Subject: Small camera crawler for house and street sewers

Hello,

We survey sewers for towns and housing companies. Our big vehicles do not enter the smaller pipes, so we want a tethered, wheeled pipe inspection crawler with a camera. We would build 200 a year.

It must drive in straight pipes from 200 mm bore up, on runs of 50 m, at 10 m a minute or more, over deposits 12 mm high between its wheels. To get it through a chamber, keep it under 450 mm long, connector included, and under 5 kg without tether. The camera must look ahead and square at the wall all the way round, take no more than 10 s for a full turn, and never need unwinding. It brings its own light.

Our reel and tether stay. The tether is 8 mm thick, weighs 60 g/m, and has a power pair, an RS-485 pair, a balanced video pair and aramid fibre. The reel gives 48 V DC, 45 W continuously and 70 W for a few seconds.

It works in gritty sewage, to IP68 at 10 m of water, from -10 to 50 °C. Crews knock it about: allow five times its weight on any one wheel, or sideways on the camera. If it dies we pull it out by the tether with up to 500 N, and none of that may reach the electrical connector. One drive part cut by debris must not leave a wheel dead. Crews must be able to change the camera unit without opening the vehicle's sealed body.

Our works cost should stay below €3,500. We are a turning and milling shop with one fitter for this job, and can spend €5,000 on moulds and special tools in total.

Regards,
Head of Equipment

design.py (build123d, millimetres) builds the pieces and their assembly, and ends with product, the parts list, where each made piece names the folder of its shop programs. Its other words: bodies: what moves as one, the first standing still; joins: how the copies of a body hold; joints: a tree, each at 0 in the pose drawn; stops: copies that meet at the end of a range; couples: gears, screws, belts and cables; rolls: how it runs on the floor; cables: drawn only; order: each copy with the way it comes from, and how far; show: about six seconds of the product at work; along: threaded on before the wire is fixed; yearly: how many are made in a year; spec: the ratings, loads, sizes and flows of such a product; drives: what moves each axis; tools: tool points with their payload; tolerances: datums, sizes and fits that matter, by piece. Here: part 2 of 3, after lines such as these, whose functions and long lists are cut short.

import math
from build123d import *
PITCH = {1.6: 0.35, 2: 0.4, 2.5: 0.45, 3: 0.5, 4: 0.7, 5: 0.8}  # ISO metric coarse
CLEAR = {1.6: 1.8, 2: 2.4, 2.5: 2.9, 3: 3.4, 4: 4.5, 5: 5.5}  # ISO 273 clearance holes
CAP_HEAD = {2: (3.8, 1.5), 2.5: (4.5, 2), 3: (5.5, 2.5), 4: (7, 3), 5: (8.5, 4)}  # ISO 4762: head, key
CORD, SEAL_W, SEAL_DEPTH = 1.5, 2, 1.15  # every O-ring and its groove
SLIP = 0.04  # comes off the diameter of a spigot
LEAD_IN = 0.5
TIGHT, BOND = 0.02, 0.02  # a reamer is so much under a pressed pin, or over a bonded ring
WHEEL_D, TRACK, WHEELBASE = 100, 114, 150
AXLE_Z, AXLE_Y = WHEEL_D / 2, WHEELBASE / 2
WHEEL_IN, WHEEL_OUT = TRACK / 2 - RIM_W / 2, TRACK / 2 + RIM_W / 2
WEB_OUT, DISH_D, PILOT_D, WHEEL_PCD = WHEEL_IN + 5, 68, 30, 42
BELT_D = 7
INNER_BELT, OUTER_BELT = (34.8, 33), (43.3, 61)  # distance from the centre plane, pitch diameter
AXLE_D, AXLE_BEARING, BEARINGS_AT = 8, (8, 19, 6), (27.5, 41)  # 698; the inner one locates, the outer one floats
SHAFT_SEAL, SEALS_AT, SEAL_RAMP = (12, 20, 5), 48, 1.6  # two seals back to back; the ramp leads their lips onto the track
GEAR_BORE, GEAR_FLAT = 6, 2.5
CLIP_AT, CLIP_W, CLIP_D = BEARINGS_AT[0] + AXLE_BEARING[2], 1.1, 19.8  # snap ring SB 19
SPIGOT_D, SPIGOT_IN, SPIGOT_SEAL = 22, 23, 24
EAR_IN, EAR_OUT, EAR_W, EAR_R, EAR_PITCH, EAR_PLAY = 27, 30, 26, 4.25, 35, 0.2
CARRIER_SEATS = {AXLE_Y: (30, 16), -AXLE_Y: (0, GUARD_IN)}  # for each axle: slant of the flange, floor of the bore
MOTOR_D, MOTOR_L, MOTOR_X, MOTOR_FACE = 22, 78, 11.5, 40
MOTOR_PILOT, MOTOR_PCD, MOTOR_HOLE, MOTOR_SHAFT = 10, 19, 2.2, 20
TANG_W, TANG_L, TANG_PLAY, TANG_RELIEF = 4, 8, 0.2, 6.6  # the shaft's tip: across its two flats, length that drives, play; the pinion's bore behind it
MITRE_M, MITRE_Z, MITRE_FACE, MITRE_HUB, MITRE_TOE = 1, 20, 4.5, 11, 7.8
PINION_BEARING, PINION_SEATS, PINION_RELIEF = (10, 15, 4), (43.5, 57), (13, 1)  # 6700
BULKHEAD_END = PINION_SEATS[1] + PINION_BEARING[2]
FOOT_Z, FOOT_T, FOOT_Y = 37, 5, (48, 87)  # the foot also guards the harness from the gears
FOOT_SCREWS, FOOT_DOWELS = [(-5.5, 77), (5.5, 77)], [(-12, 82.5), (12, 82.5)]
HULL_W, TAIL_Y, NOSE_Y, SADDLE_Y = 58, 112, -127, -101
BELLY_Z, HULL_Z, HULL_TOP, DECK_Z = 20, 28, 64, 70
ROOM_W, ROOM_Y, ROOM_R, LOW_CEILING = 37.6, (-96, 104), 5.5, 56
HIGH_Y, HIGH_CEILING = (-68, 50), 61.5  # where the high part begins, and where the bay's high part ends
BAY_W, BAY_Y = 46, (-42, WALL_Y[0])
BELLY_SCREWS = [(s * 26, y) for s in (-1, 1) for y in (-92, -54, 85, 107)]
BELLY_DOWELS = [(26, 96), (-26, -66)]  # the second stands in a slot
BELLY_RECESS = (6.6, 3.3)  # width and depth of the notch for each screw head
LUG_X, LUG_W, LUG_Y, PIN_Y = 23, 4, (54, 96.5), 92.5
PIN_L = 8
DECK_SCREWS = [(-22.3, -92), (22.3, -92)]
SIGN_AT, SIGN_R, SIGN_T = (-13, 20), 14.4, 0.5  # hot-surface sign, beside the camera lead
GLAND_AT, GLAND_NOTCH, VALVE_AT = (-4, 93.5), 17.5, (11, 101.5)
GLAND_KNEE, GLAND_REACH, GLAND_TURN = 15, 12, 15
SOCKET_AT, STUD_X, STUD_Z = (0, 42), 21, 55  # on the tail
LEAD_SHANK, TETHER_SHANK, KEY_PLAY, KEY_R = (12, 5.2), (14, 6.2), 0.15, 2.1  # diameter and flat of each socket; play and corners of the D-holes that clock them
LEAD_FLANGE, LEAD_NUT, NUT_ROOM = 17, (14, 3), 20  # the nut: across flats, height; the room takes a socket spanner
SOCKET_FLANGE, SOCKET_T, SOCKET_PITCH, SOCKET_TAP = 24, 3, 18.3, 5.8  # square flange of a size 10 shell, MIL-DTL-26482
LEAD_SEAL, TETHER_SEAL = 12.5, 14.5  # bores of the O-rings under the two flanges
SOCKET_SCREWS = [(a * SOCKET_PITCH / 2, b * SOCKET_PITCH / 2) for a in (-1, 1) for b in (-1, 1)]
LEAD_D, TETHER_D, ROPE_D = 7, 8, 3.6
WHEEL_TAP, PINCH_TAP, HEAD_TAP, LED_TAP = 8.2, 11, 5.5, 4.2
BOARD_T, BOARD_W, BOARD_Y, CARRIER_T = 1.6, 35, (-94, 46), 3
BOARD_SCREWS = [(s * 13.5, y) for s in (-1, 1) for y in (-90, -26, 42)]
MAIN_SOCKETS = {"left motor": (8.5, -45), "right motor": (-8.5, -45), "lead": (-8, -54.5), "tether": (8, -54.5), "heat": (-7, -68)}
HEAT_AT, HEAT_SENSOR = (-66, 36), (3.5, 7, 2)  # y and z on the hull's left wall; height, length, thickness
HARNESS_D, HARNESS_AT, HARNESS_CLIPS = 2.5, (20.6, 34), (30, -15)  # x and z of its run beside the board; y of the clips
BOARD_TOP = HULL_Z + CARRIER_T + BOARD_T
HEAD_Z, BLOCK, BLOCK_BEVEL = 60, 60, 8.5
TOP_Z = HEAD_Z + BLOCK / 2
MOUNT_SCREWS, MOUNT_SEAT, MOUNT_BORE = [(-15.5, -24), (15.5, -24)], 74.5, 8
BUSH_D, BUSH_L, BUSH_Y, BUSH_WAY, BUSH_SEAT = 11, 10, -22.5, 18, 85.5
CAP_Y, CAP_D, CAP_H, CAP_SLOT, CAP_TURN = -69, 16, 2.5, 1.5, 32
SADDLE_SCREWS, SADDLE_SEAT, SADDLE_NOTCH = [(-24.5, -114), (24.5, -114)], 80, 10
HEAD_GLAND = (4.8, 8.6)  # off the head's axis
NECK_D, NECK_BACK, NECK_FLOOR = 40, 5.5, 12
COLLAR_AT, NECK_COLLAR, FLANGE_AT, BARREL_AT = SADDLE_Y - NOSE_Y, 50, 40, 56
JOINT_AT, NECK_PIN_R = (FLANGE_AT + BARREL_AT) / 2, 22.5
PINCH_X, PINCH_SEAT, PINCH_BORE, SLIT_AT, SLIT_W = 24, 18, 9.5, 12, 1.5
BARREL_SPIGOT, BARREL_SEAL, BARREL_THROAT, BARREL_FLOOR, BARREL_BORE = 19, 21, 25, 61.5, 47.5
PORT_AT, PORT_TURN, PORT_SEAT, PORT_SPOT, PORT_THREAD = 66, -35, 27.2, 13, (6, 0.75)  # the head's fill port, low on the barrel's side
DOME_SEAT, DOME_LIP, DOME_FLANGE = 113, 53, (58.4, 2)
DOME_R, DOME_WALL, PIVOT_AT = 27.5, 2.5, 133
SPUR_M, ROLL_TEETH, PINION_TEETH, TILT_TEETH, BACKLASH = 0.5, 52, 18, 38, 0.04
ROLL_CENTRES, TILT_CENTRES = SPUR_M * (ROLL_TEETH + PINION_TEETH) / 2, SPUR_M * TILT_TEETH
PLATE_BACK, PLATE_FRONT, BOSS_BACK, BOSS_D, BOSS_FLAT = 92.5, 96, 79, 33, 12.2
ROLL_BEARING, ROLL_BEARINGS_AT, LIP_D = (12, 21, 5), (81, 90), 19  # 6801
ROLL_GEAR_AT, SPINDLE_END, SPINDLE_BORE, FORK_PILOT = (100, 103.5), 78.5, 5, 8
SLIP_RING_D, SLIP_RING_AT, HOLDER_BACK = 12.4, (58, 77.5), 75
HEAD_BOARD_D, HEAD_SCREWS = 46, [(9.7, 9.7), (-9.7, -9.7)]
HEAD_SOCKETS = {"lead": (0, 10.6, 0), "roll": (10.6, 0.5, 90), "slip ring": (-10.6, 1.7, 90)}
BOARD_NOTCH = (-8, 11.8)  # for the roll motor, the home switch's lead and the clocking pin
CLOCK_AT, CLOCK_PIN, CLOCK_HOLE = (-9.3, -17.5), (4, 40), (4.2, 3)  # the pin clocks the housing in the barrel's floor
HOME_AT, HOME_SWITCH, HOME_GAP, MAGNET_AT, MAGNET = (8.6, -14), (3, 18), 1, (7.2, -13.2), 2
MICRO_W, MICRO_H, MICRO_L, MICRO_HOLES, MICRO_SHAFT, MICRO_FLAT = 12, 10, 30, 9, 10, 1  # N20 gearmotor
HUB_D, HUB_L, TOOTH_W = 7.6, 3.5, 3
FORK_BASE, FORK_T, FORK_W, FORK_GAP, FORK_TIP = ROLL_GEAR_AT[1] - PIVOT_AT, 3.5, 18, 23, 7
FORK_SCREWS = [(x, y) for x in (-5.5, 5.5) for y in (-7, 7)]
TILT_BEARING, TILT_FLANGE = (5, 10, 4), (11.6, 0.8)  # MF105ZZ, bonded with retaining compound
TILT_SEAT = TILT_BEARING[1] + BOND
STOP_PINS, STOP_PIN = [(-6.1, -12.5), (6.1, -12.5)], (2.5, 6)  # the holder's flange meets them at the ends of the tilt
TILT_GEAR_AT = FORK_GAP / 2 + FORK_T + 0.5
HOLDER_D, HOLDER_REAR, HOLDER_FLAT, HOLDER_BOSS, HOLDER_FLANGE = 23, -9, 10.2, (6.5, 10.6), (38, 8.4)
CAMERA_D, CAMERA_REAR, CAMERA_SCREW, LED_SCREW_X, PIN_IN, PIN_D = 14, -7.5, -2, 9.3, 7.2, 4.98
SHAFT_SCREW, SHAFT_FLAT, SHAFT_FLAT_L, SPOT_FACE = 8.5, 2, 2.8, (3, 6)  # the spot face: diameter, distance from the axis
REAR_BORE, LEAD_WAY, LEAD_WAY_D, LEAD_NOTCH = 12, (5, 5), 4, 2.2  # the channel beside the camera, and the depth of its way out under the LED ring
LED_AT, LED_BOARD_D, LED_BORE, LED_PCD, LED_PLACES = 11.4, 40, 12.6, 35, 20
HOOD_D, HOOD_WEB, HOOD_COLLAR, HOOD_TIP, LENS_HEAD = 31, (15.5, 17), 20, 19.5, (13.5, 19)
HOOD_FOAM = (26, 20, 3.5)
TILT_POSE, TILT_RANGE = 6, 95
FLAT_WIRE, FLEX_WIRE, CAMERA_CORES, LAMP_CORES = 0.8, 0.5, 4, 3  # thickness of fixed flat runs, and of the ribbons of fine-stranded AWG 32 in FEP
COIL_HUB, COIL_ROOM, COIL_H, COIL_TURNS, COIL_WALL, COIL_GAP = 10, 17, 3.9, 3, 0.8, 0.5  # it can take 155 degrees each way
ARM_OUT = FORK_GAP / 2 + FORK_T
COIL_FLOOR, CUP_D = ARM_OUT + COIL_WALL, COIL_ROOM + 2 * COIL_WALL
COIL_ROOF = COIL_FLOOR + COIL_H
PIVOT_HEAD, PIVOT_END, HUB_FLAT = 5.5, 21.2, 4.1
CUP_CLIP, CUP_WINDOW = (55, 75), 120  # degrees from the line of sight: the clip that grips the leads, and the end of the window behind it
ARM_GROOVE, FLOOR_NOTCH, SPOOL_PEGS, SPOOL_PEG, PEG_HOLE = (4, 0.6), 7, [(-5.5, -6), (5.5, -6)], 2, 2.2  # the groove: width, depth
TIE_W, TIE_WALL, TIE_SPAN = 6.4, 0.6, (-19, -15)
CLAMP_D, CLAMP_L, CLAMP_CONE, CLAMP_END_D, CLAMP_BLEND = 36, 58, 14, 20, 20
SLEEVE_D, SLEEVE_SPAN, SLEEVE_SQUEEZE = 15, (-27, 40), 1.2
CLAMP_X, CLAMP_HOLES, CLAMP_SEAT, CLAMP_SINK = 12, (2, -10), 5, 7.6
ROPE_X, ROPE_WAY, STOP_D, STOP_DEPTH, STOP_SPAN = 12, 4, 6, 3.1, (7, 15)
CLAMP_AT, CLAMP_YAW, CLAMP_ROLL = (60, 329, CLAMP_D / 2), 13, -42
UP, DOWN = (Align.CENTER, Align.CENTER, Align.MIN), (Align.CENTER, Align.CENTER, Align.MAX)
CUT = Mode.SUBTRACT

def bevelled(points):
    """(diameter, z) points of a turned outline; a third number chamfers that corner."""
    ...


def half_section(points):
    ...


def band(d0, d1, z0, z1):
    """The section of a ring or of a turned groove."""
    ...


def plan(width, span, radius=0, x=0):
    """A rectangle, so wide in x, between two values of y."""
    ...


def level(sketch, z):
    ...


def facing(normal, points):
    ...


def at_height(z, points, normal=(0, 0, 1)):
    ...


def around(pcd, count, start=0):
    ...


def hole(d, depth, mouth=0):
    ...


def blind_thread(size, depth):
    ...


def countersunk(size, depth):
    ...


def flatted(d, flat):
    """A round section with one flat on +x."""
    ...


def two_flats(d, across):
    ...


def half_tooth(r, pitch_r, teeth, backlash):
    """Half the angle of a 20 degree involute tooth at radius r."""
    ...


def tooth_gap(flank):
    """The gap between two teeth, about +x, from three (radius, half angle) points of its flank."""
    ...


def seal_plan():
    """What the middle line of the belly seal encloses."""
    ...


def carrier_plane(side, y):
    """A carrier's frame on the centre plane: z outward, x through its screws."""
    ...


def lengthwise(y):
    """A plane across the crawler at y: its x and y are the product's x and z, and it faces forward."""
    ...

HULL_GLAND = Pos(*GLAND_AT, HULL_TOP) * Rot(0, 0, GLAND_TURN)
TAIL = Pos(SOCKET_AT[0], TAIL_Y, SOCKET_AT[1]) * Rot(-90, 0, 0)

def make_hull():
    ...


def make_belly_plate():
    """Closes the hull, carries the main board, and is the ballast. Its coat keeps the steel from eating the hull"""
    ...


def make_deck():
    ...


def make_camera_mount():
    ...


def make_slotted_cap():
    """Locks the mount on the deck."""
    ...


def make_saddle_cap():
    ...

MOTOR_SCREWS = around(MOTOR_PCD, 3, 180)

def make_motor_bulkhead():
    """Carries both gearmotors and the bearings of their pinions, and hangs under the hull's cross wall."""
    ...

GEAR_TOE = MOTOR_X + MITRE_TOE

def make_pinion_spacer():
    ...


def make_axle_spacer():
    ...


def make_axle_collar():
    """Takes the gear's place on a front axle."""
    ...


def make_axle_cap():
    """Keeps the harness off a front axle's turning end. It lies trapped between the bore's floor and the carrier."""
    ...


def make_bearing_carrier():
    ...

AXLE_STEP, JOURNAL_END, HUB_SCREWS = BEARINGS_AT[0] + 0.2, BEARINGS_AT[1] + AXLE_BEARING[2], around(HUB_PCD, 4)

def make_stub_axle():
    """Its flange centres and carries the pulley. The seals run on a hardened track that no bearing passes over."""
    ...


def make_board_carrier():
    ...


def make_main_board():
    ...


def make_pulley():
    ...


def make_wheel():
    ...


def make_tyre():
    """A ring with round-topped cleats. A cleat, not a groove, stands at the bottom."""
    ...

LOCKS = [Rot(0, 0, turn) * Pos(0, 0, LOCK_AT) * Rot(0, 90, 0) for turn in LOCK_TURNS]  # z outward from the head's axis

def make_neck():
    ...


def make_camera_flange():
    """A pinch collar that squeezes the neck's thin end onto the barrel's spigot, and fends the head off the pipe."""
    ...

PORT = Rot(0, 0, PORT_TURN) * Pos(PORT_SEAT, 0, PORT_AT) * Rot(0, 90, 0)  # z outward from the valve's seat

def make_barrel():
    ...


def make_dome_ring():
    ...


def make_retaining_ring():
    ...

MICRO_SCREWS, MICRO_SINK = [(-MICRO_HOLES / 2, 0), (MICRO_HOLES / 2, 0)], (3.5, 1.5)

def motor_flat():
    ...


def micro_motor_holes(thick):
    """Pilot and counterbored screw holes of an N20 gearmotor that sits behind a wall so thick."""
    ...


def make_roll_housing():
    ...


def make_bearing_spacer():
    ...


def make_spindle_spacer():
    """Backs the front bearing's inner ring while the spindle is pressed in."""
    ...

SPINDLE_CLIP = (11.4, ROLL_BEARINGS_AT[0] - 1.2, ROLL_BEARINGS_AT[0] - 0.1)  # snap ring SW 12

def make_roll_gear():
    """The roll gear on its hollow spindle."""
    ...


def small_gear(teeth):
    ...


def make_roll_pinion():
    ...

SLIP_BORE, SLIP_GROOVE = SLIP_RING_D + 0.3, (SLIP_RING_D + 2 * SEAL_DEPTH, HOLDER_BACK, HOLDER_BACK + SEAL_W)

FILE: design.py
SLIP_HOLDER_OUTLINE = [(SLIP_BORE, HOLDER_BACK), (BOSS_D, HOLDER_BACK), (BOSS_D, BOSS_BACK), (ROLL_BEARING[1] - 0.1, BOSS_BACK), (ROLL_BEARING[1] - 0.1, ROLL_BEARINGS_AT[0] - 0.2),
                       (LIP_D - 1, ROLL_BEARINGS_AT[0] - 0.2), (LIP_D - 1, SPINDLE_END - 0.5), (SLIP_BORE, SPINDLE_END - 0.5)]


def make_slip_ring_holder():
    """Holds the slip ring softly in an O-ring, so that it can follow the spindle."""
    with BuildPart() as holder:
        revolve(half_section(SLIP_HOLDER_OUTLINE), Axis.Z)
        revolve(band(SLIP_RING_D, *SLIP_GROOVE), Axis.Z, mode=CUT)
        extrude(level(motor_flat(), HOLDER_BACK), BOSS_BACK - HOLDER_BACK, mode=CUT)
        with at_height(BOSS_BACK, HEAD_SCREWS):
            hole(CLEAR[2.5], BOSS_BACK - HOLDER_BACK)
    return holder.part


def head_board_plan():
    with BuildSketch() as board:
        Circle(HEAD_BOARD_D / 2)
        Circle(SLIP_RING_D / 2 + 0.3, mode=CUT)
        add(plan(BOARD_NOTCH[1] - BOARD_NOTCH[0], (-BOSS_D, -BOSS_FLAT + 0.2), 1, sum(BOARD_NOTCH) / 2), mode=CUT)
    return board.sketch


def make_head_board():
    with BuildPart() as board:
        extrude(head_board_plan(), BOARD_T)
        with at_height(BOARD_T, [(-x, y) for x, y in HEAD_SCREWS]):  # its parts face the rear
            hole(2.7, BOARD_T)
    return board.part


# ================================================================ tilt axis
def fork_side():
    with BuildSketch() as side:
        Polygon((-FORK_W / 2, FORK_BASE), (FORK_W / 2, FORK_BASE), (FORK_W / 2, -12), (FORK_TIP, 0), (-FORK_TIP, 0), (-FORK_W / 2, -12), align=None)
        Circle(FORK_TIP)
    return side.sketch


def fork_window():
    """Lets the tilt motor and the wires through the idle arm."""
    return plan(MICRO_W + 1.4, (FORK_BASE + FORK_T, -TILT_CENTRES + MICRO_H / 2 + 0.8), 1.6)


def make_camera_fork():
    outer, floor = ARM_OUT, FORK_BASE + FORK_T
    with BuildPart() as fork:
        extrude(Plane.XZ * fork_side(), outer, both=True)
        extrude(level(plan(2 * FORK_W, (-FORK_GAP / 2, FORK_GAP / 2)), floor), BLOCK, mode=CUT)
        with Locations((0, 0, FORK_BASE)):
            Cylinder((FORK_PILOT - SLIP) / 2, 1.5, align=DOWN)
        extrude(lengthwise(outer) * fork_window(), FORK_T, mode=CUT)
        with at_height(floor, [(0, 0)]):
            hole(SPINDLE_BORE, 2 * FORK_T)
        with at_height(floor, FORK_SCREWS):
            countersunk(2, FORK_T)
        with facing((0, 1, 0), [(0, outer, 0)]):
            hole(TILT_SEAT, 2 * outer)
        with Locations(lengthwise(-outer) * Pos(0, -TILT_CENTRES)):
            micro_motor_holes(FORK_T)
        with facing((0, -1, 0), [(x, -outer, z) for x, z in STOP_PINS]):
            hole(STOP_PIN[0] - TIGHT, FORK_T)
        with at_height(FORK_BASE, [MAGNET_AT], (0, 0, -1)):
            hole(MAGNET + 0.1, MAGNET)
        extrude(lengthwise(outer) * plan(ARM_GROOVE[0], (-TILT_CENTRES, 0)), ARM_GROOVE[1], mode=CUT)  # leads the ribbons out under the spool
        with facing((0, 1, 0), [(x, outer, z) for x, z in SPOOL_PEGS]):
            hole(PEG_HOLE, FORK_T)
    return fork.part


def make_tilt_gear():
    return small_gear(TILT_TEETH)


TILT_SHAFT_L, PIVOT_SHOULDER = TILT_GEAR_AT + TOOTH_W + HUB_L - PIN_IN, FORK_GAP / 2 - TILT_FLANGE[1] + TILT_BEARING[2]
TILT_SHAFT_OUTLINE = [(0, 0), (PIN_D, 0, 0.3), (PIN_D, TILT_GEAR_AT - PIN_IN), (2.97, TILT_GEAR_AT - PIN_IN), (2.97, TILT_SHAFT_L, 0.3), (0, TILT_SHAFT_L)]
IDLE_PIVOT_OUTLINE = [(0, PIN_IN), (PIN_D, PIN_IN, 0.3), (PIN_D, PIVOT_SHOULDER), (PIVOT_HEAD, PIVOT_SHOULDER), (PIVOT_HEAD, PIVOT_END), (0, PIVOT_END)]


def make_tilt_shaft():
    with BuildPart() as shaft:
        revolve(half_section(TILT_SHAFT_OUTLINE), Axis.Z)
        with Locations((MICRO_FLAT, 0, TILT_SHAFT_L)):
            Box(3, 3, HUB_L + 1, align=(Align.MIN, Align.CENTER, Align.MAX), mode=CUT)
        with Locations((SHAFT_FLAT, 0, 0)):
            Box(PIN_D, PIN_D, SHAFT_FLAT_L, align=(Align.MIN, Align.CENTER, Align.MIN), mode=CUT)
    return shaft.part


def make_idle_pivot():
    """Its head stops on the bearing and carries the coil's cup."""
    with BuildPart() as pivot:
        revolve(half_section(IDLE_PIVOT_OUTLINE), Axis.Z)
    return pivot.part


def make_coil_spool():
    """Sits on the idle arm, its +y to the rear. The coil's inner end is bonded to the hub's flat, and the floor holds it down in the arm's groove."""
    bore, top = PIVOT_HEAD + 2 * COIL_GAP, COIL_ROOF - COIL_GAP
    with BuildPart() as spool:
        revolve(band(bore, CUP_D, ARM_OUT, COIL_FLOOR), Axis.Z)
        with BuildSketch(Plane.XY.offset(COIL_FLOOR)) as hub:
            add(flatted(COIL_HUB, HUB_FLAT), rotation=90)
            fillet(hub.vertices(), 3)
            Circle(bore / 2, mode=CUT)
        extrude(amount=top - COIL_FLOOR)
        with BuildSketch(Plane.XY.offset(ARM_OUT)):  # the notch, and a slit through which the leads enter it with their plug on
            add(plan(ARM_GROOVE[0], (HUB_FLAT, FLOOR_NOTCH)))
            add(plan(COIL_WALL, (HUB_FLAT, CUP_D)))
        extrude(amount=COIL_WALL, mode=CUT)
        with at_height(ARM_OUT, [(x, -z) for x, z in SPOOL_PEGS], (0, 0, -1)):
            add(turned([(0, 0), (SPOOL_PEG, 0), (SPOOL_PEG, SPOOL_PEG, 0.3), (0, SPOOL_PEG)]))
    return spool.part


def make_coil_cup():
    """Turns with the camera, which looks along its -y, and shuts the coil in. The leads are potted in its clip, so that no flexing reaches camera or solder."""
    rim, top, socket = COIL_FLOOR + COIL_GAP, COIL_ROOF + COIL_WALL, PIVOT_HEAD + 0.1
    boss, jaw = socket + 2 * COIL_WALL + 0.4, CUP_D + 2 * FLEX_WIRE
    with BuildPart() as cup:
        revolve(half_section([(COIL_ROOM, rim), (CUP_D, rim), (CUP_D, top), (boss, top), (boss, PIVOT_END + COIL_WALL), (0, PIVOT_END + COIL_WALL), (0, PIVOT_END),
                              (socket, PIVOT_END), (socket, COIL_ROOF, 0.3), (COIL_ROOM, COIL_ROOF)]), Axis.Z)
        clip = half_section([(CUP_D, COIL_ROOF), (jaw, COIL_ROOF), (jaw, rim, 0.3), (jaw + 2 * COIL_WALL, rim), (jaw + 2 * COIL_WALL, top, 0.4), (CUP_D, top)])
        revolve(Rot(0, 0, CUP_CLIP[0] - 90) * clip, Axis.Z, CUP_CLIP[1] - CUP_CLIP[0])
        revolve(Rot(0, 0, CUP_CLIP[1] - 90) * band(COIL_HUB, jaw, COIL_FLOOR, COIL_ROOF), Axis.Z, CUP_WINDOW - CUP_CLIP[1], mode=CUT)
    return cup.part


HOLDER_OUTLINE = [(REAR_BORE, HOLDER_REAR), (HOLDER_D, HOLDER_REAR, 2), (HOLDER_D, HOLDER_FLANGE[1]), (HOLDER_FLANGE[0], HOLDER_FLANGE[1]), (HOLDER_FLANGE[0], LED_AT),
                  (CAMERA_D, LED_AT, 0.3), (CAMERA_D, CAMERA_REAR), (REAR_BORE, CAMERA_REAR)]
LED_SCREWS = [(-LED_SCREW_X, 0), (LED_SCREW_X, 0)]


def make_camera_holder():
    with BuildPart() as holder:
        revolve(half_section(HOLDER_OUTLINE), Axis.Z)
        for s in (-1, 1):
            cheek = Plane((0, s * HOLDER_FLAT, 0), z_dir=(0, s, 0))
            with BuildSketch(cheek):
                Rectangle(BLOCK, BLOCK)
                Circle(HOLDER_BOSS[0] / 2, mode=CUT)
            extrude(amount=BLOCK, mode=CUT)
            with Locations(cheek.offset(HOLDER_BOSS[1] - HOLDER_FLAT)):
                Cylinder(HOLDER_BOSS[0], BLOCK, align=UP, mode=CUT)
                hole(TILT_BEARING[0], HOLDER_FLAT, 0.3)
        with at_height(LED_AT, LED_SCREWS):
            blind_thread(2, LED_TAP)
        with facing((1, 0, 0), [(HOLDER_D / 2, 0, CAMERA_SCREW)]):
            hole(3, HOLDER_D / 2)
        with facing((1, 0, 0), [(HOLDER_D / 2, -SHAFT_SCREW, 0)]):  # set screw on the tilt shaft's flat
            hole(SPOT_FACE[0], HOLDER_D / 2 - SPOT_FACE[1])
            hole(2, HOLDER_D / 2)
        # The camera goes in with its rear lead folded forward in this channel; the lead comes out ahead of the fork's tip
        with at_height(LED_AT, [LEAD_WAY]):
            hole(LEAD_WAY_D, LED_AT - HOLDER_REAR)
            Box(LEAD_WAY_D, HOLDER_FLAT, LEAD_NOTCH, align=(Align.CENTER, Align.MIN, Align.MAX), mode=CUT)
    return holder.part


def led_board_plan():
    with BuildSketch() as board:
        Circle(LED_BOARD_D / 2)
        Circle(LED_BORE / 2, mode=CUT)
    return board.sketch


def make_led_ring():
    with BuildPart() as board:
        extrude(led_board_plan(), BOARD_T)
        with at_height(BOARD_T, LED_SCREWS):
            hole(2.2, BOARD_T)
    return board.part


LED_TOP = LED_AT + BOARD_T
HOOD_BACK = LED_TOP + 0.5  # leaves the lens room to focus
HOOD_OUTLINE = [(HOOD_D - 3, HOOD_BACK), (HOOD_D, HOOD_BACK), (HOOD_D, HOOD_WEB[1], 1), (HOOD_COLLAR, HOOD_WEB[1]), (HOOD_COLLAR, HOOD_TIP, LEAD_IN), (CAMERA_D + SLIP, HOOD_TIP),
                (CAMERA_D + SLIP, HOOD_WEB[0], 0.3), (HOOD_D - 3, HOOD_WEB[0])]


def make_lens_hood():
    """Keeps the lamps' glare off the lens. Only its foam ring comes near the dome, which may spring in by 2.5 mm."""
    with BuildPart() as hood:
        revolve(half_section(HOOD_OUTLINE), Axis.Z)
    return hood.part


# ================================================================ tether clamp
CLAMP_BORE = SLEEVE_D - SLEEVE_SQUEEZE
CLAMP_OUTLINE = [(CLAMP_BORE, -CLAMP_L / 2, 1), (CLAMP_END_D, -CLAMP_L / 2), (CLAMP_D, CLAMP_CONE - CLAMP_L / 2), (CLAMP_D, CLAMP_L / 2 - CLAMP_CONE),
                 (CLAMP_END_D, CLAMP_L / 2), (CLAMP_BORE, CLAMP_L / 2, 1)]
CLAMP_SCREWS = [(-CLAMP_X, z) for z in CLAMP_HOLES]  # x, z; the other half's threads lie opposite


def stop_pockets():
    return [plan(STOP_D + 0.4, (STOP_SPAN[0] - 1.2, STOP_SPAN[1] + 1.2), 1.6, s * ROPE_X) for s in (-1, 1)]


def make_clamp_half():
    with BuildPart() as half:
        with BuildSketch(Plane.XZ) as section:
            with BuildLine():
                Polyline(*[(d / 2, z) for d, z in bevelled(CLAMP_OUTLINE)], close=True)
            make_face()
            fillet(section.vertices().group_by(Axis.X)[-1], CLAMP_BLEND)
        revolve(axis=Axis.Z, revolution_arc=180)
        with at_height(STOP_SPAN[1], [(-ROPE_X, 0), (ROPE_X, 0)], (0, 0, -1)):  # a groove for each rope
            hole(ROPE_WAY, CLAMP_L)
        for pocket in stop_pockets():
            extrude(Plane.XZ * pocket, -STOP_DEPTH, mode=CUT)
        with facing((0, 1, 0), [(x, CLAMP_D / 2, z) for x, z in CLAMP_SCREWS]):
            hole(CLAMP_SINK, CLAMP_D / 2 - CLAMP_SEAT)
            hole(CLEAR[4], CLAMP_D / 2)
        with facing((0, 1, 0), [(-x, CLAMP_D / 2, z) for x, z in CLAMP_SCREWS]):
            hole(4, CLAMP_D / 2)
    return half.part


def tube(outside, bore, length, start=0):
    with BuildPart() as part:
        revolve(band(bore, outside, start, start + length), Axis.Z)
    return part.part


def make_tether_sleeve():
    return tube(SLEEVE_D, TETHER_D, SLEEVE_SPAN[1] - SLEEVE_SPAN[0])


def make_lead_bush():
    return tube(BUSH_D, LEAD_D, BUSH_L)


# ================================================================ bought parts
def hexagon(across):
    with BuildSketch() as face:
        RegularPolygon(across / 2, 6, major_radius=False)
    return face.sketch


def screw(outline, key, depth):
    top = max(z for _, z, *_ in outline)
    with BuildPart() as part:
        revolve(half_section(outline), Axis.Z)
        extrude(level(hexagon(key), top), -depth, mode=CUT)
    return part.part


def shank(d, length):
    return [(0, -length), (d, -length, 0.12 * d)]


def cap_screw(d, length):
    head, key = CAP_HEAD[d]
    return screw([*shank(d, length), (d, 0), (head, 0), (head, d, 0.1 * d), (0, d)], key, 0.55 * d)


def flat_screw(d, length):
    head = 2.24 * d
    return screw([*shank(d, length), (d, (d - head) / 2), (head, 0), (0, 0)], 0.65 * d, 0.44 * d)


def pan_screw(d, length):
    return screw([*shank(d, length), (d, 0), (2 * d, 0), (2 * d, 0.36 * d), (1.2 * d, 0.8 * d), (0, 0.8 * d)], 0.6 * d, 0.45 * d)


def button_screw(d, length):
    return screw([*shank(d, length), (d, 0), (1.9 * d, 0), (1.9 * d, 0.1 * d), (1.5 * d, 0.38 * d), (0.9 * d, 0.55 * d), (0, 0.55 * d)], 0.65 * d, 0.35 * d)


def set_screw(d, length):
    return screw([*shank(d, length), (d, 0), (0, 0)], d / 2, 0.39 * d)


def dowel(d, length):
    with BuildPart() as pin:
        revolve(half_section([(0, 0), (d, 0, 0.1 * d), (d, length, 0.1 * d), (0, length)]), Axis.Z)
    return pin.part


def bearing_rings(bore, outside, width, flange=None):
    """Inner ring, and outer ring with the balls and shields."""
    split_d = bore + 0.32 * (outside - bore)
    with BuildPart() as outer:
        shield = outside - 0.3 * (outside - bore)
        revolve(half_section([(split_d + 0.1, 0.3), (shield, 0.3), (shield, 0), (outside, 0), (outside, width), (shield, width), (shield, width - 0.3), (split_d + 0.1, width - 0.3)]), Axis.Z)
        if flange:
            revolve(band(outside, flange[0], 0, flange[1]), Axis.Z)
    return tube(split_d, bore, width), outer.part


def o_ring(bore):
    with BuildPart() as ring:
        Torus(bore / 2 + CORD / 2, CORD / 2)
    return ring.part


def cord_loop(inside, d):
    path = inside.wire()
    with BuildPart() as loop:
        with BuildSketch(Plane(path @ 0, z_dir=path % 0)):
            Circle(d / 2)
        sweep(path=path)
    return loop.part


def round_belt(pitch_d):
    with BuildSketch() as inside:
        SlotCenterToCenter(WHEELBASE, pitch_d, rotation=90)
    return cord_loop(inside.sketch, BELT_D)


def circlip(bore, outside):
    with BuildPart() as clip:
        revolve(band(bore, outside, 0, 1), Axis.Z, 335)
    return clip.part


def make_shaft_seal():
    """Its back lies on z = 0; the sprung lip and the open side, which takes the pressure, look along +z."""
    bore, outside, width = SHAFT_SEAL
    lip = bore - 0.4
    return turned([(outside, width), (outside, 0), (lip, 0), (lip, 0.6), (bore + 2, 1.6), (lip, 3.4), (lip, 4), (bore + 3, 4), (bore + 3, 2), (outside - 2.4, 2), (outside - 2.4, width)])


def make_gearmotor():
    with BuildPart() as motor:
        revolve(half_section([(0, -MOTOR_L), (MOTOR_D - 1, -MOTOR_L, 1), (MOTOR_D - 1, 9 - MOTOR_L), (MOTOR_D, 9 - MOTOR_L), (MOTOR_D, -37), (MOTOR_D - 1, -37), (MOTOR_D - 1, -36),
                              (MOTOR_D, -36), (MOTOR_D, 0), (MOTOR_PILOT - 0.02, 0), (MOTOR_PILOT - 0.02, 2, 0.3), (GEAR_BORE + 0.05, 2), (GEAR_BORE + 0.05, -8), (0, -8)]), Axis.Z)
        with Locations(MOTOR_SCREWS):
            hole(2, 5)
    return motor.part


def make_gearmotor_shaft():
    round_end = MOTOR_SHAFT - TANG_L - 1
    with BuildPart() as shaft:
        revolve(band(0, GEAR_BORE, -8, round_end), Axis.Z)
        extrude(level(two_flats(GEAR_BORE, TANG_W), round_end), MOTOR_SHAFT - round_end)
        chamfer(shaft.edges().group_by(Axis.Z)[-1], LEAD_IN)
    return shaft.part


def motor_shaft(d, length, flat, buried):
    with BuildPart() as shaft:
        revolve(half_section([(0, -buried), (d, -buried), (d, length, 0.3), (0, length)]), Axis.Z)
        with Locations((flat, 0, 3)):
            Box(d, d, length, align=(Align.MIN, Align.CENTER, Align.MIN), mode=CUT)
    return shaft.part


def make_micro_motor():
    with BuildPart() as motor:
        extrude(plan(MICRO_W, (-MICRO_H / 2, MICRO_H / 2), 1.5), -MICRO_L)
        with Locations((0, 0, -9)):  # the motor's round can between gearhead and encoder
            Box(2 * MICRO_W, 2 * MICRO_W, 15, align=DOWN, mode=CUT)
        with BuildSketch(Plane.XY.offset(-9)):
            Circle(MICRO_W / 2)
            Rectangle(MICRO_W, MICRO_H, mode=Mode.INTERSECT)
        extrude(amount=-15)
        Cylinder(1.99, 0.7, align=UP)
        with Locations((0, 0, 0.7)):
            hole(3.04, 4.7)
        with Locations(MICRO_SCREWS):
            hole(1.6, 3)
    return motor.part


def mitre(hub, bore):
    """Straight bevel gear with its cone's apex at the origin. hub: its outline behind the teeth; bore: the section that is broached through it."""
    r, slant = MITRE_M * MITRE_Z / 2, math.sqrt(0.5)
    cone = r / slant
    toe = 1 - MITRE_FACE / cone

    def heel(rise):
        return r + rise * slant, r - rise * slant

    flank = []
    for rise in (-1.25 * MITRE_M, 0, 1.15 * MITRE_M):
        radius, z = heel(rise)
        flank.append((radius / z, math.pi / MITRE_Z - half_tooth(cone + rise, cone, MITRE_Z / slant, 0.08) / slant))
    (tip_r, tip_z), (root_r, root_z) = heel(MITRE_M), heel(-2 * MITRE_M)
    gap = loft([level(tooth_gap([(q * z, a) for q, a in flank]), z) for z in (5, 12.5)], mode=Mode.PRIVATE)
    with BuildPart() as gear:
        revolve(half_section([(0, MITRE_TOE), (2 * root_r * toe, MITRE_TOE), (2 * tip_r * toe, tip_z * toe), (2 * tip_r, tip_z), (2 * root_r, root_z),
                              (MITRE_HUB, root_z), *hub, (0, hub[-1][1])]), Axis.Z)
        with PolarLocations(0, MITRE_Z):
            add(gap, mode=CUT)
        extrude(bore, hub[-1][1], mode=CUT)
    return gear.part


def make_mitre_gear():
    return mitre([(MITRE_HUB, BEARINGS_AT[0] - MOTOR_X)], flatted(GEAR_BORE, GEAR_FLAT))


def make_mitre_pinion():
    """Runs in its own bearings. Only the two flats at the tip of the gearmotor's shaft drive it, greased and loose by 0.1 all round, so the shaft may run off centre."""
    shoulder, end, seat = AXLE_Y - BULKHEAD_END, AXLE_Y - PINION_SEATS[0], PINION_BEARING[0] + 0.01
    flats = AXLE_Y - MOTOR_FACE - MOTOR_SHAFT + TANG_L
    return mitre([(MITRE_HUB, shoulder), (seat, shoulder), (seat, end, 0.3), (TANG_RELIEF, end, 0.3), (TANG_RELIEF, flats)], two_flats(GEAR_BORE + TANG_PLAY, TANG_W + TANG_PLAY))


def fitting(outline, across, start, thick):
    """A turned fitting with a hexagon."""
    with BuildPart() as part:
        extrude(level(hexagon(across), start), thick)
        bore = min(d for d, *_ in outline)
        if bore:
            Cylinder(bore / 2, 10 * across, mode=CUT)
        revolve(half_section(outline), Axis.Z)
    return part.part


GLAND_H, GLAND_THREAD = 17, 6.5


def make_cable_gland():
    return fitting([(LEAD_D, -GLAND_THREAD), (12, -GLAND_THREAD), (12, 7), (14, 7), (14, GLAND_H, 2), (LEAD_D, GLAND_H)], 15, 0, 3)


GLAND_OUTLET = Pos(0, 0, GLAND_KNEE) * Rot(45, 0, 0)
LEAD_SHANK_L = HULL_TOP - LOW_CEILING + LEAD_NUT[1] + 1


def face_groove(bore):
    """Takes an O-ring under a flange."""
    return band(bore + CORD - SEAL_W, bore + CORD + SEAL_W, 0, SEAL_DEPTH)


def make_lead_socket():
    with BuildPart() as socket:
        revolve(half_section([(0, 0), (LEAD_FLANGE, 0), (LEAD_FLANGE, SOCKET_T, LEAD_IN), (12, SOCKET_T), (12, 9), (0, 9)]), Axis.Z)
        revolve(face_groove(LEAD_SEAL), Axis.Z, mode=CUT)
        extrude(flatted(*LEAD_SHANK), -LEAD_SHANK_L)
    return socket.part


def make_lead_socket_nut():
    with BuildPart() as nut:
        extrude(hexagon(LEAD_NUT[0]), -LEAD_NUT[1])
        hole(LEAD_SHANK[0], LEAD_NUT[1])
    return nut.part


def make_lead_plug():
    with BuildPart() as plug:
        revolve(half_section([(12, 3.5), (15, 3.5, LEAD_IN), (15, 10, 1), (11, 10), (11, GLAND_KNEE), (0, GLAND_KNEE), (0, 9), (12, 9)]), Axis.Z)
        with Locations(GLAND_OUTLET):
            Sphere(5.8)
            add(fitting([(0, 0), (11, 0), (11, 6), (13, 6), (13, GLAND_REACH, 1.5), (0, GLAND_REACH)], 14, 5, 5))
    return plug.part


def make_fill_valve():
    return fitting([(0, -6), (5, -6), (5, 4), (7, 4), (7, 12, 1), (0, 12)], 8, 0, 3)


VALVE_STEM = 7


def make_head_valve():
    """With its sealing screw it stands lower than the dome ring, which fends for it."""
    with BuildPart() as valve:
        add(fitting([*shank(PORT_THREAD[0], VALVE_STEM), (PORT_THREAD[0], 3), (8, 3), (8, 4.5, LEAD_IN), (0, 4.5)], 10, 0, 3))
        extrude(level(hexagon(2.5), 4.5), -2, mode=CUT)
    return valve.part


STUD_L = 13


def make_rope_stud():
    return fitting([(0, -7), (5, -7), (5, 3), (6, 3), (6, STUD_L, 0.8), (0, STUD_L)], 8, 0, 4)


def make_tether_socket():
    with BuildPart() as socket:
        extrude(plan(SOCKET_FLANGE, (-SOCKET_FLANGE / 2, SOCKET_FLANGE / 2), 3), SOCKET_T)
        Cylinder(7, 11, align=UP)
        revolve(face_groove(TETHER_SEAL), Axis.Z, mode=CUT)
        extrude(flatted(*TETHER_SHANK), ROOM_Y[1] - TAIL_Y)
        with at_height(SOCKET_T, SOCKET_SCREWS):
            hole(CLEAR[3], SOCKET_T)
    return socket.part


PLUG_BEND, PLUG_OUT = 24, 16


def make_tether_plug():
    with BuildPart() as plug:
        revolve(half_section([(14, 3.5), (18, 3.5, 0.6), (18, 14, 0.6), (14, 14), (14, PLUG_BEND + 7, 2), (0, PLUG_BEND + 7), (0, 11), (14, 11)]), Axis.Z)
        with Locations(Plane((0, 0, PLUG_BEND), z_dir=(1, 0, 0))):
            Cylinder(6, PLUG_OUT, align=UP)
    return plug.part


def block(size, start=0):
    with BuildPart() as part:
        with Locations((0, 0, start)):
            Box(*size, align=UP)
    return part.part


# Sockets: size, and height with the plug in. No two circuits share a kind, but for the wheel motors
PH, XH, GH = ((13.9, 4.5, 6), 8), ((17.4, 5.75, 7), 9.8), ((10.75, 4.25, 4.05), 7.3)  # JST, six ways
SH = {ways: ((ways + 2, 2.9, 4.3), 6.3) for ways in (2, 6, 7, 12)}  # JST
INLINE = {ways: ((1.25 * ways + 3, 4.2, 8), 11) for ways in (6, 7)}  # Molex PicoBlade, wire to wire


def plug_body(kind, grip=0.0):
    """The plug's section, with its key on +y."""
    (length, width, _), _ = kind
    with BuildSketch() as section:
        Rectangle(length - 1.2 + grip, width - 1.4 + grip)
        with Locations((0, width / 2 - 0.7)):
            Rectangle(length / 3, 0.7)
    return section.sketch


def jst_socket(kind):
    with BuildPart() as socket:
        Box(*kind[0], align=UP)
        extrude(level(plug_body(kind), 1.5), kind[1], mode=CUT)
    return socket.part


def jst_plug(kind):
    with BuildPart() as plug:
        extrude(level(plug_body(kind, 0.04), 1.5), kind[0][2] - 1.5)
        with Locations((0, 0, kind[0][2])):
            Box(kind[0][0], kind[0][1], kind[1] - kind[0][2], align=UP)
    return plug.part


def make_dome():
    skirt = PIVOT_AT - DOME_SEAT
    with BuildPart() as dome:
        with BuildSketch(Plane.XZ):
            with BuildLine():
                inner, flange_r = DOME_R - DOME_WALL, DOME_FLANGE[0] / 2
                Polyline((inner, 0), (inner, -skirt), (flange_r, -skirt), (flange_r, DOME_FLANGE[1] - skirt), (DOME_R, DOME_FLANGE[1] - skirt), (DOME_R, 0))
                for r in (inner, DOME_R):
                    CenterArc((0, 0), r, 0, 90)
                Line((0, inner), (0, DOME_R))
            make_face()
        revolve(axis=Axis.Z)
    return dome.part


def turned(outline):
    with BuildPart() as part:
        revolve(half_section(outline), Axis.Z)
    return part.part


def make_slip_ring():
    back, front = SLIP_RING_AT
    return turned([(0, back), (SLIP_RING_D, back), (SLIP_RING_D, front, LEAD_IN), (SPINDLE_BORE, front), (SPINDLE_BORE, front - 8), (0, front - 8)])


def make_wire_grommet():
    return turned([(4, -5), (SPINDLE_BORE + 0.2, -5), (SPINDLE_BORE + 0.2, 0), (7, 0), (7, 0.4), (4, 0.4)])


MOTOR_END = MICRO_L - FORK_GAP / 2
TIE_Y = MOTOR_END + TIE_WALL + ARM_GROOVE[1] / 2


def make_wire_clip():
    """Sticks on the tilt motor's end cap."""
    with BuildPart() as clip:
        with BuildSketch(Plane.XY.offset(TIE_SPAN[0])):
            with Locations((0, TIE_Y)):
                Rectangle(TIE_W, 2 * (TIE_Y - MOTOR_END))
                Rectangle(*ARM_GROOVE, mode=CUT)
        extrude(amount=TIE_SPAN[1] - TIE_SPAN[0])
    return clip.part


def make_harness_clip():
    """Its sticky foot lies on +x."""
    foot = BAY_W / 2 - HARNESS_AT[0]
    with BuildPart() as clip:
        with BuildSketch(Plane.XZ):
            Circle(foot - 0.2)
            with Locations((foot, 0)):
                Rectangle(1, 8, align=(Align.MAX, Align.CENTER))
            Circle(HARNESS_D / 2 + 0.1, mode=CUT)
        extrude(amount=4, both=True)
    return clip.part


def make_warning_sign():
    """Its top points ahead, so that it reads from the tail."""
    with BuildPart() as sign:
        with BuildSketch() as face:
            RegularPolygon(SIGN_R, 3, rotation=-90)
            fillet(face.vertices(), 1.5)
        extrude(amount=SIGN_T)
    return sign.part


def make_camera_module():
    return turned([(0, CAMERA_REAR), (CAMERA_D - 0.05, CAMERA_REAR), (CAMERA_D - 0.05, LED_AT - 0.4), (12, LED_AT - 0.4), (12, 2), (0, 2)])  # M12 x 0.5 lens mount


def make_lens():
    return turned([(0, 5), (12, 5), (12, LENS_HEAD[0]), (CAMERA_D, LENS_HEAD[0]), (CAMERA_D, LENS_HEAD[1], LEAD_IN), (10, LENS_HEAD[1]), (9, LENS_HEAD[1] - 0.6), (0, LENS_HEAD[1] - 0.2)])


# ================================================================ places
OVER = Rot(180, 0, 0)
TO_X = Rot(0, 90, 0)
SIDES = {"left": 1, "right": -1}  # the crawler's left lies at +x
CORNERS = {f"{side} {end}": Pos(0, y, AXLE_Z) * Rot(0, 90 * s, 0) for end, y in (("rear", AXLE_Y), ("front", -AXLE_Y)) for side, s in SIDES.items()}
AXLES = list(CORNERS.values())

CARRIERS = [Location(carrier_plane(s, y)) for y in CARRIER_SEATS for s in SIDES.values()]
MOTORS = [Pos(s * MOTOR_X, MOTOR_FACE, AXLE_Z) * Rot(-90, 0, 90 - 90 * s) for s in SIDES.values()]
PINION_TURN = Rot(0, 0, -90 + 180 / MITRE_Z)
PINIONS = [m * Pos(0, 0, AXLE_Y - MOTOR_FACE) * PINION_TURN * OVER for m in MOTORS]
HEAD = Pos(0, SADDLE_Y, HEAD_Z) * Rot(90, 0, 0)
PIVOT = HEAD * Pos(0, 0, PIVOT_AT)
CAMERA = PIVOT * Rot(0, TILT_POSE, 0)
DRIVE_SIDE, IDLE_SIDE = Rot(90, 0, 0), Rot(-90, 0, 0)
ROLL_MOTOR = HEAD * Pos(0, -ROLL_CENTRES, PLATE_BACK)
ROLL_PINION = ROLL_MOTOR * Pos(0, 0, ROLL_GEAR_AT[0] + TOOTH_W - PLATE_BACK) * OVER
TILT_MOTOR = PIVOT * Pos(0, -FORK_GAP / 2, -TILT_CENTRES) * DRIVE_SIDE
TILT_ROTOR = TILT_MOTOR * Rot(0, 0, TILT_POSE + 180 / TILT_TEETH)
TILT_GEARS = [CAMERA * DRIVE_SIDE * Pos(0, 0, TILT_GEAR_AT), TILT_ROTOR * Pos(0, 0, TILT_GEAR_AT - FORK_GAP / 2)]
HEAD_BOARD = HEAD * Pos(0, 0, HOLDER_BACK) * Rot(0, 180, 0)
ON_MAIN = {name: Pos(x, y, BOARD_TOP) for name, (x, y) in MAIN_SOCKETS.items()}
HEAT_WALL = Pos(ROOM_W / 2, *HEAT_AT) * Rot(0, -90, 0)  # z into the room
ON_HEAD = {name: HEAD_BOARD * Pos(-x, y, BOARD_T) * Rot(0, 0, turn) for name, (x, y, turn) in HEAD_SOCKETS.items()}
ON_FORK = {ways: PIVOT * Pos(s * (FORK_W + size[0]) / 2, -3, FORK_BASE + size[1] / 2) * IDLE_SIDE for s, (ways, (size, _)) in zip((-1, 1), INLINE.items())}
NECK_GLAND = HEAD * Pos(*HEAD_GLAND, NECK_BACK) * OVER
HOME_BACK = ROLL_GEAR_AT[1] - HOME_GAP - HOME_SWITCH[1]
STUDS = [Pos(s * STUD_X, TAIL_Y, STUD_Z) * Rot(-90, 0, 0) for s in (-1, 1)]
CLAMP = Pos(*CLAMP_AT) * Rot(0, 0, CLAMP_YAW) * Rot(90, 0, 0) * Rot(0, 0, CLAMP_ROLL)
CLAMP_HALVES = [CLAMP, CLAMP * Rot(0, 0, 180)]


def up(z):
    return Pos(0, 0, z)


if __name__ == "__main__":
    carrier, axle, pulley, wheel, tyre, shaft_seal = make_bearing_carrier(), make_stub_axle(), make_pulley(), make_wheel(), make_tyre(), make_shaft_seal()
    gearmotor, micro_motor, tilt_gear, clamp_half = make_gearmotor(), make_micro_motor(), make_tilt_gear(), make_clamp_half()
    mitre_gear, mitre_pinion = make_mitre_gear(), make_mitre_pinion()
    pinion_inner, pinion_outer = bearing_rings(*PINION_BEARING)
    axle_inner, axle_outer = bearing_rings(*AXLE_BEARING)
    roll_inner, roll_outer = bearing_rings(*ROLL_BEARING)
    tilt_inner, tilt_outer = bearing_rings(*TILT_BEARING, TILT_FLANGE)
    axle_seats = [a * up(z) for a in AXLES for z in BEARINGS_AT]
    pinion_seats = [m * up(y - MOTOR_FACE) for m in MOTORS for y in PINION_SEATS]
    tilt_seats = [side * up(FORK_GAP / 2 - TILT_FLANGE[1]) for side in (DRIVE_SIDE, IDLE_SIDE)]
    micro_shaft = motor_shaft(3, MICRO_SHAFT, MICRO_FLAT, 4)
    assembly = Compound(children=[
        Location() * make_hull(),  # Hull-1
        Location() * make_belly_plate(),  # Belly plate-1
        up(HULL_Z + SEAL_DEPTH / 2) * cord_loop(seal_plan(), CORD),  # Belly seal-1
        *[Pos(x, y, BELLY_Z + BELLY_RECESS[1]) * OVER * cap_screw(3, 10) for x, y in BELLY_SCREWS],  # Belly screw
        *[Pos(x, y, HULL_Z - 4) * dowel(3, 8) for x, y in BELLY_DOWELS],  # Dowel
        *[Pos(x, y, FOOT_Z - 4) * dowel(3, 8) for x, y in FOOT_DOWELS],  # Bulkhead dowel
        up(HULL_Z) * make_board_carrier(),  # Board carrier-1
        up(HULL_Z + CARRIER_T) * make_main_board(),  # Main board-1
        *[Pos(x, y, BOARD_TOP) * button_screw(3, 8) for x, y in BOARD_SCREWS],  # Board screw
        *[ON_MAIN[f"{side} motor"] * jst_socket(PH) for side in SIDES],  # Board socket
        *[ON_MAIN[f"{side} motor"] * jst_plug(PH) for side in SIDES],  # Board plug
        ON_MAIN["tether"] * jst_socket(XH),  # Supply socket-1
        ON_MAIN["tether"] * jst_plug(XH),  # Supply plug-1
        ON_MAIN["lead"] * jst_socket(GH),  # Feed socket-1
        ON_MAIN["lead"] * jst_plug(GH),  # Feed plug-1
        ON_MAIN["heat"] * jst_socket(SH[2]),  # Heat socket-1
        ON_MAIN["heat"] * jst_plug(SH[2]),  # Heat plug-1
        *[Pos(s * HARNESS_AT[0], y, HARNESS_AT[1]) * Rot(0, 0, 90 - 90 * s) * make_harness_clip() for s in SIDES.values() for y in HARNESS_CLIPS],  # Harness clip
        Pos(0, HIGH_Y[0] + 14, HIGH_CEILING) * OVER * block((28, 24, 6)),  # Desiccant-1
        HEAT_WALL * block(HEAT_SENSOR),  # Heat sensor-1
        Location() * make_motor_bulkhead(),  # Motor bulkhead-1
        *[Pos(x, y, FOOT_Z - FOOT_T) * OVER * button_screw(4, 12) for x, y in FOOT_SCREWS],  # Bulkhead screw
        *[m * gearmotor for m in MOTORS],  # Gearmotor
        *[m * PINION_TURN * make_gearmotor_shaft() for m in MOTORS],  # Gearmotor shaft
        *[m * Pos(x, y, BULKHEAD_END - MOTOR_FACE) * cap_screw(2, 25) for m in MOTORS for x, y in MOTOR_SCREWS],  # Motor screw
        *[p * mitre_pinion for p in PINIONS],  # Mitre pinion
        *[p * pinion_outer for p in pinion_seats],  # Pinion bearing outer ring
        *[p * pinion_inner for p in pinion_seats],  # Pinion bearing inner ring
        *[p * up(PINION_BEARING[2]) * make_pinion_spacer() for p in pinion_seats[::2]],  # Pinion spacer
        *[a * up(MOTOR_X) * mitre_gear for a in AXLES[:2]],  # Mitre gear
        *[a * up(GEAR_TOE) * make_axle_collar() for a in AXLES[2:]],  # Axle collar
        *[a * up(GEAR_TOE) * OVER * tube(7, 3.2, 0.5) for a in AXLES],  # Gear washer
        *[a * up(GEAR_TOE - 0.5) * OVER * button_screw(3, 6) for a in AXLES],  # Gear screw
        *[a * make_axle_cap() for a in AXLES[2:]],  # Axle cap
        *[c * carrier for c in CARRIERS],  # Bearing carrier
        *[c * up(SPIGOT_SEAL + SEAL_W / 2) * o_ring(19.5) for c in CARRIERS],  # Carrier seal
        *[c * Pos(x, y, EAR_OUT) * flat_screw(3, 8) for c in CARRIERS for x, y in around(EAR_PITCH, 2)],  # Carrier screw
        *[p * axle_outer for p in axle_seats],  # Axle bearing outer ring
        *[p * axle_inner for p in axle_seats],  # Axle bearing inner ring
        *[a * up(CLIP_AT) * make_axle_spacer() for a in AXLES],  # Axle spacer
        *[a * axle for a in AXLES],  # Stub axle
        *[a * up(CLIP_AT + 0.05) * circlip(16.3, CLIP_D) for a in AXLES],  # Carrier circlip
        *[a * up(SEALS_AT + SHAFT_SEAL[2]) * turn * shaft_seal for a in AXLES for turn in (OVER, Location())],  # Shaft seal
        *[a * pulley for a in AXLES],  # Pulley
        *[a * Pos(x, y, WHEEL_OUT) * flat_screw(3, 6) for a in AXLES for x, y in HUB_SCREWS],  # Hub screw
        *[Pos(s * INNER_BELT[0], 0, AXLE_Z) * TO_X * round_belt(INNER_BELT[1]) for s in SIDES.values()],  # Inner belt
        *[Pos(s * OUTER_BELT[0], 0, AXLE_Z) * TO_X * round_belt(OUTER_BELT[1]) for s in SIDES.values()],  # Outer belt
        *[a * wheel for a in AXLES],  # Wheel
        *[a * tyre for a in AXLES],  # Tyre
        *[a * Pos(x, y, WEB_OUT) * cap_screw(4, 12) for a in AXLES for x, y in around(WHEEL_PCD, 3)],  # Wheel screw
        HULL_GLAND * make_lead_socket(),  # Lead socket-1
        HULL_GLAND * up(SEAL_DEPTH / 2) * o_ring(LEAD_SEAL),  # Lead socket seal-1
        HULL_GLAND * up(LOW_CEILING - HULL_TOP) * make_lead_socket_nut(),  # Lead socket nut-1
        HULL_GLAND * make_lead_plug(),  # Lead plug-1
        NECK_GLAND * make_cable_gland(),  # Cable gland-1
        Pos(*VALVE_AT, HULL_TOP) * make_fill_valve(),  # Fill valve-1
        HEAD * PORT * make_head_valve(),  # Head fill valve-1
        TAIL * make_tether_socket(),  # Tether socket-1
        TAIL * up(SEAL_DEPTH / 2) * o_ring(TETHER_SEAL),  # Tether socket seal-1
        *[TAIL * Pos(x, y, SOCKET_T) * cap_screw(3, 8) for x, y in SOCKET_SCREWS],  # Tether socket screw
        TAIL * make_tether_plug(),  # Tether plug-1
        *[p * make_rope_stud() for p in STUDS],  # Rope stud
        Location() * make_deck(),  # Deck-1
        *[Pos(s * (LUG_X + LUG_W), PIN_Y, (HULL_TOP + DECK_Z) / 2) * Rot(0, 90 * s, 0) * cap_screw(3, PIN_L) for s in (-1, 1)],  # Deck pin
        *[Pos(x, y, DECK_Z) * flat_screw(3, 12) for x, y in DECK_SCREWS],  # Deck screw
        Pos(*SIGN_AT, DECK_Z) * make_warning_sign(),  # Warning sign-1
        Location() * make_camera_mount(),  # Camera mount-1
        *[Pos(x, y, MOUNT_SEAT) * cap_screw(4, 10) for x, y in MOUNT_SCREWS],  # Mount screw
        Pos(0, BUSH_Y + BUSH_L / 2, DECK_Z + BUSH_D / 2 - 0.25) * Rot(90, 0, 0) * make_lead_bush(),  # Lead bush-1
        Pos(0, BUSH_Y, DECK_Z + BUSH_D + 4.2) * set_screw(4, 5),  # Bush set screw-1
        Pos(0, CAP_Y, TOP_Z) * Rot(0, 0, CAP_TURN) * make_slotted_cap(),  # Slotted cap-1
        Location() * make_saddle_cap(),  # Saddle cap-1
        *[Pos(x, y, SADDLE_SEAT) * cap_screw(5, 30) for x, y in SADDLE_SCREWS],  # Saddle screw
        HEAD * Pos(0, -NECK_PIN_R, COLLAR_AT - 5) * dowel(2.5, 8),  # Neck dowel-1
        HEAD * make_neck(),  # Neck-1
        HEAD * Pos(0, -7.5, NECK_FLOOR) * block((19, 10, 6)),  # Head desiccant-1
        *[HEAD * lock * up(NECK_COLLAR / 2) * set_screw(4, 10) for lock in LOCKS],  # Lock screw
        HEAD * make_camera_flange(),  # Camera flange-1
        HEAD * Pos(PINCH_X, PINCH_SEAT, JOINT_AT) * IDLE_SIDE * cap_screw(5, 16),  # Pinch screw-1
        HEAD * make_barrel(),  # Barrel-1
        HEAD * up(BARREL_SEAL + SEAL_W / 2) * o_ring(29.5),  # Neck seal-1
        HEAD * up(DOME_SEAT - SEAL_DEPTH / 2) * o_ring(DOME_LIP),  # Dome seal-1
        PIVOT * make_dome(),  # Dome-1
        HEAD * make_dome_ring(),  # Dome ring-1
        HEAD * up(PLATE_FRONT) * make_retaining_ring(),  # Retaining ring-1
        HEAD * make_roll_housing(),  # Roll housing-1
        HEAD * Pos(*CLOCK_AT, BARREL_FLOOR - CLOCK_HOLE[1] + 0.5) * dowel(*CLOCK_PIN),  # Clocking pin-1
        HEAD * Pos(*HOME_AT, HOME_BACK) * dowel(*HOME_SWITCH),  # Home switch-1
        *[HEAD * up(z) * roll_outer for z in ROLL_BEARINGS_AT],  # Roll bearing outer ring
        *[HEAD * up(z) * roll_inner for z in ROLL_BEARINGS_AT],  # Roll bearing inner ring
        HEAD * up(ROLL_BEARINGS_AT[0] + ROLL_BEARING[2]) * make_bearing_spacer(),  # Bearing spacer-1
        HEAD * up(ROLL_BEARINGS_AT[0] + ROLL_BEARING[2]) * make_spindle_spacer(),  # Spindle spacer-1
        HEAD * make_roll_gear(),  # Roll gear-1
        HEAD * up(SPINDLE_CLIP[1] + 0.05) * circlip(SPINDLE_CLIP[0], 15),  # Spindle circlip-1
        HEAD * make_slip_ring_holder(),  # Slip ring holder-1
        HEAD * up(HOLDER_BACK + SEAL_W / 2) * o_ring(12),  # Holder O-ring-1
        HEAD * make_slip_ring(),  # Slip ring-1
        HEAD * tube(SPINDLE_BORE - 0.08, 0, 13, SLIP_RING_AT[1] - 8),  # Slip ring rotor-1
        HEAD_BOARD * make_head_board(),  # Head board-1
        *[HEAD * Pos(x, y, HOLDER_BACK - BOARD_T) * OVER * cap_screw(2.5, 10) for x, y in HEAD_SCREWS],  # Head board screw
        ON_HEAD["lead"] * jst_socket(SH[6]),  # Head socket-1
        ON_HEAD["lead"] * jst_plug(SH[6]),  # Head plug-1
        ON_HEAD["roll"] * jst_socket(SH[7]),  # Roll socket-1
        ON_HEAD["roll"] * jst_plug(SH[7]),  # Roll plug-1
        ON_HEAD["slip ring"] * jst_socket(SH[12]),  # Slip ring socket-1
        ON_HEAD["slip ring"] * jst_plug(SH[12]),  # Slip ring plug-1
        *[m * micro_motor for m in (ROLL_MOTOR, TILT_MOTOR)],  # Head motor
        *[m * micro_shaft for m in (ROLL_MOTOR, TILT_ROTOR)],  # Head motor shaft
        *[m * Pos(x, y, FORK_T - MICRO_SINK[1]) * pan_screw(1.6, 4) for m in (ROLL_MOTOR, TILT_MOTOR) for x, y in MICRO_SCREWS],  # Head motor screw
        ROLL_PINION * make_roll_pinion(),  # Roll pinion-1
        PIVOT * make_camera_fork(),  # Camera fork-1
        *[PIVOT * Pos(x, y, FORK_BASE + FORK_T) * flat_screw(2, 8) for x, y in FORK_SCREWS],  # Fork screw
        PIVOT * up(FORK_BASE + FORK_T) * make_wire_grommet(),  # Wire grommet-1
        PIVOT * make_wire_clip(),  # Wire clip-1
        PIVOT * Pos(*MAGNET_AT, FORK_BASE) * dowel(MAGNET, MAGNET),  # Home magnet-1
        *[PIVOT * Pos(x, -FORK_GAP / 2 + STOP_PIN[1] / 2, z) * DRIVE_SIDE * dowel(*STOP_PIN) for x, z in STOP_PINS],  # Stop pin
        ON_FORK[6] * jst_socket(INLINE[6]),  # Tilt socket-1
        ON_FORK[6] * jst_plug(INLINE[6]),  # Tilt plug-1
        ON_FORK[7] * jst_socket(INLINE[7]),  # Camera socket-1
        ON_FORK[7] * jst_plug(INLINE[7]),  # Camera plug-1
        *[PIVOT * p * tilt_outer for p in tilt_seats],  # Tilt bearing outer ring
        *[CAMERA * p * tilt_inner for p in tilt_seats],  # Tilt bearing inner ring
        *[p * tilt_gear for p in TILT_GEARS],  # Tilt gear
        *[p * Pos(MICRO_FLAT + 3, 0, TOOTH_W + HUB_L / 2) * TO_X * set_screw(2, 3) for p in (ROLL_PINION, *TILT_GEARS)],  # Gear set screw
        CAMERA * DRIVE_SIDE * up(PIN_IN) * make_tilt_shaft(),  # Tilt shaft-1
        CAMERA * Pos(SHAFT_FLAT + 4, -SHAFT_SCREW, 0) * TO_X * set_screw(2, 4),  # Shaft set screw-1
        CAMERA * IDLE_SIDE * make_idle_pivot(),  # Idle pivot-1
        PIVOT * IDLE_SIDE * make_coil_spool(),  # Coil spool-1
        CAMERA * IDLE_SIDE * make_coil_cup(),  # Coil cup-1
        CAMERA * make_camera_holder(),  # Camera holder-1
        CAMERA * make_camera_module(),  # Camera module-1
        CAMERA * Pos((CAMERA_D - 0.05) / 2 + 4, 0, CAMERA_SCREW) * TO_X * set_screw(3, 4),  # Camera set screw-1
        CAMERA * make_lens(),  # Lens-1
        CAMERA * up(LED_AT) * make_led_ring(),  # LED ring-1
        *[CAMERA * Pos(x, y, LED_TOP) * pan_screw(2, 5) for x, y in LED_SCREWS],  # LED ring screw
        CAMERA * make_lens_hood(),  # Lens hood-1
        CAMERA * tube(*HOOD_FOAM, HOOD_WEB[1]),  # Hood foam-1
        *[p * clamp_half for p in CLAMP_HALVES],  # Clamp half
        *[p * Pos(x, CLAMP_SEAT, z) * IDLE_SIDE * cap_screw(4, 12) for p in CLAMP_HALVES for x, z in CLAMP_SCREWS],  # Clamp screw
        CLAMP * up(SLEEVE_SPAN[0]) * make_tether_sleeve(),  # Tether sleeve-1
        *[CLAMP * Pos(s * ROPE_X, 0, STOP_SPAN[0]) * tube(STOP_D, ROPE_D, STOP_SPAN[1] - STOP_SPAN[0]) for s in (-1, 1)],  # Rope stop
    ])


# ================================================================ product
def copies(name, *numbers):
    return [f"{name}-{n}" for n in numbers]


def every(name, count):
    return copies(name, *range(1, count + 1))


def of_unit(name, n, each):
    """The copies that belong to unit n, where each unit has so many."""
    return copies(name, *range(each * (n - 1) + 1, each * n + 1))


def point(place, *at):
    return [round(v, 3) for v in (place * Pos(*at)).position]


def way(place, *direction):
    return [round(v, 4) for v in ((place * Pos(*direction)).position - place.position).normalized()]


def thread(male, d, start, end, pitch=None):
    return {"male": male, "d": d, "pitch": pitch or PITCH[d], "from": list(start), "to": list(end)}


def made(folder, material, finish, **more):
    return {"folder": folder, "material": material, "finish": finish, **more}


def bought(name, finish, material, grams=None, **more):
    return {"bought": name, "finish": finish, "material": material, **({"grams": grams} if grams else {}), **more}


def fastener(name):
    """Screws are locked: with anaerobic compound, which also seals the wet threads against corrosion, and with a nylon patch inside the polycarbonate dome"""
    return {"bought": name, "finish": "stainless steel", "material": WET_STAINLESS}


def seal(bore):
    return bought(f"ORING {bore}x{CORD}", "black rubber", "rubber NBR")
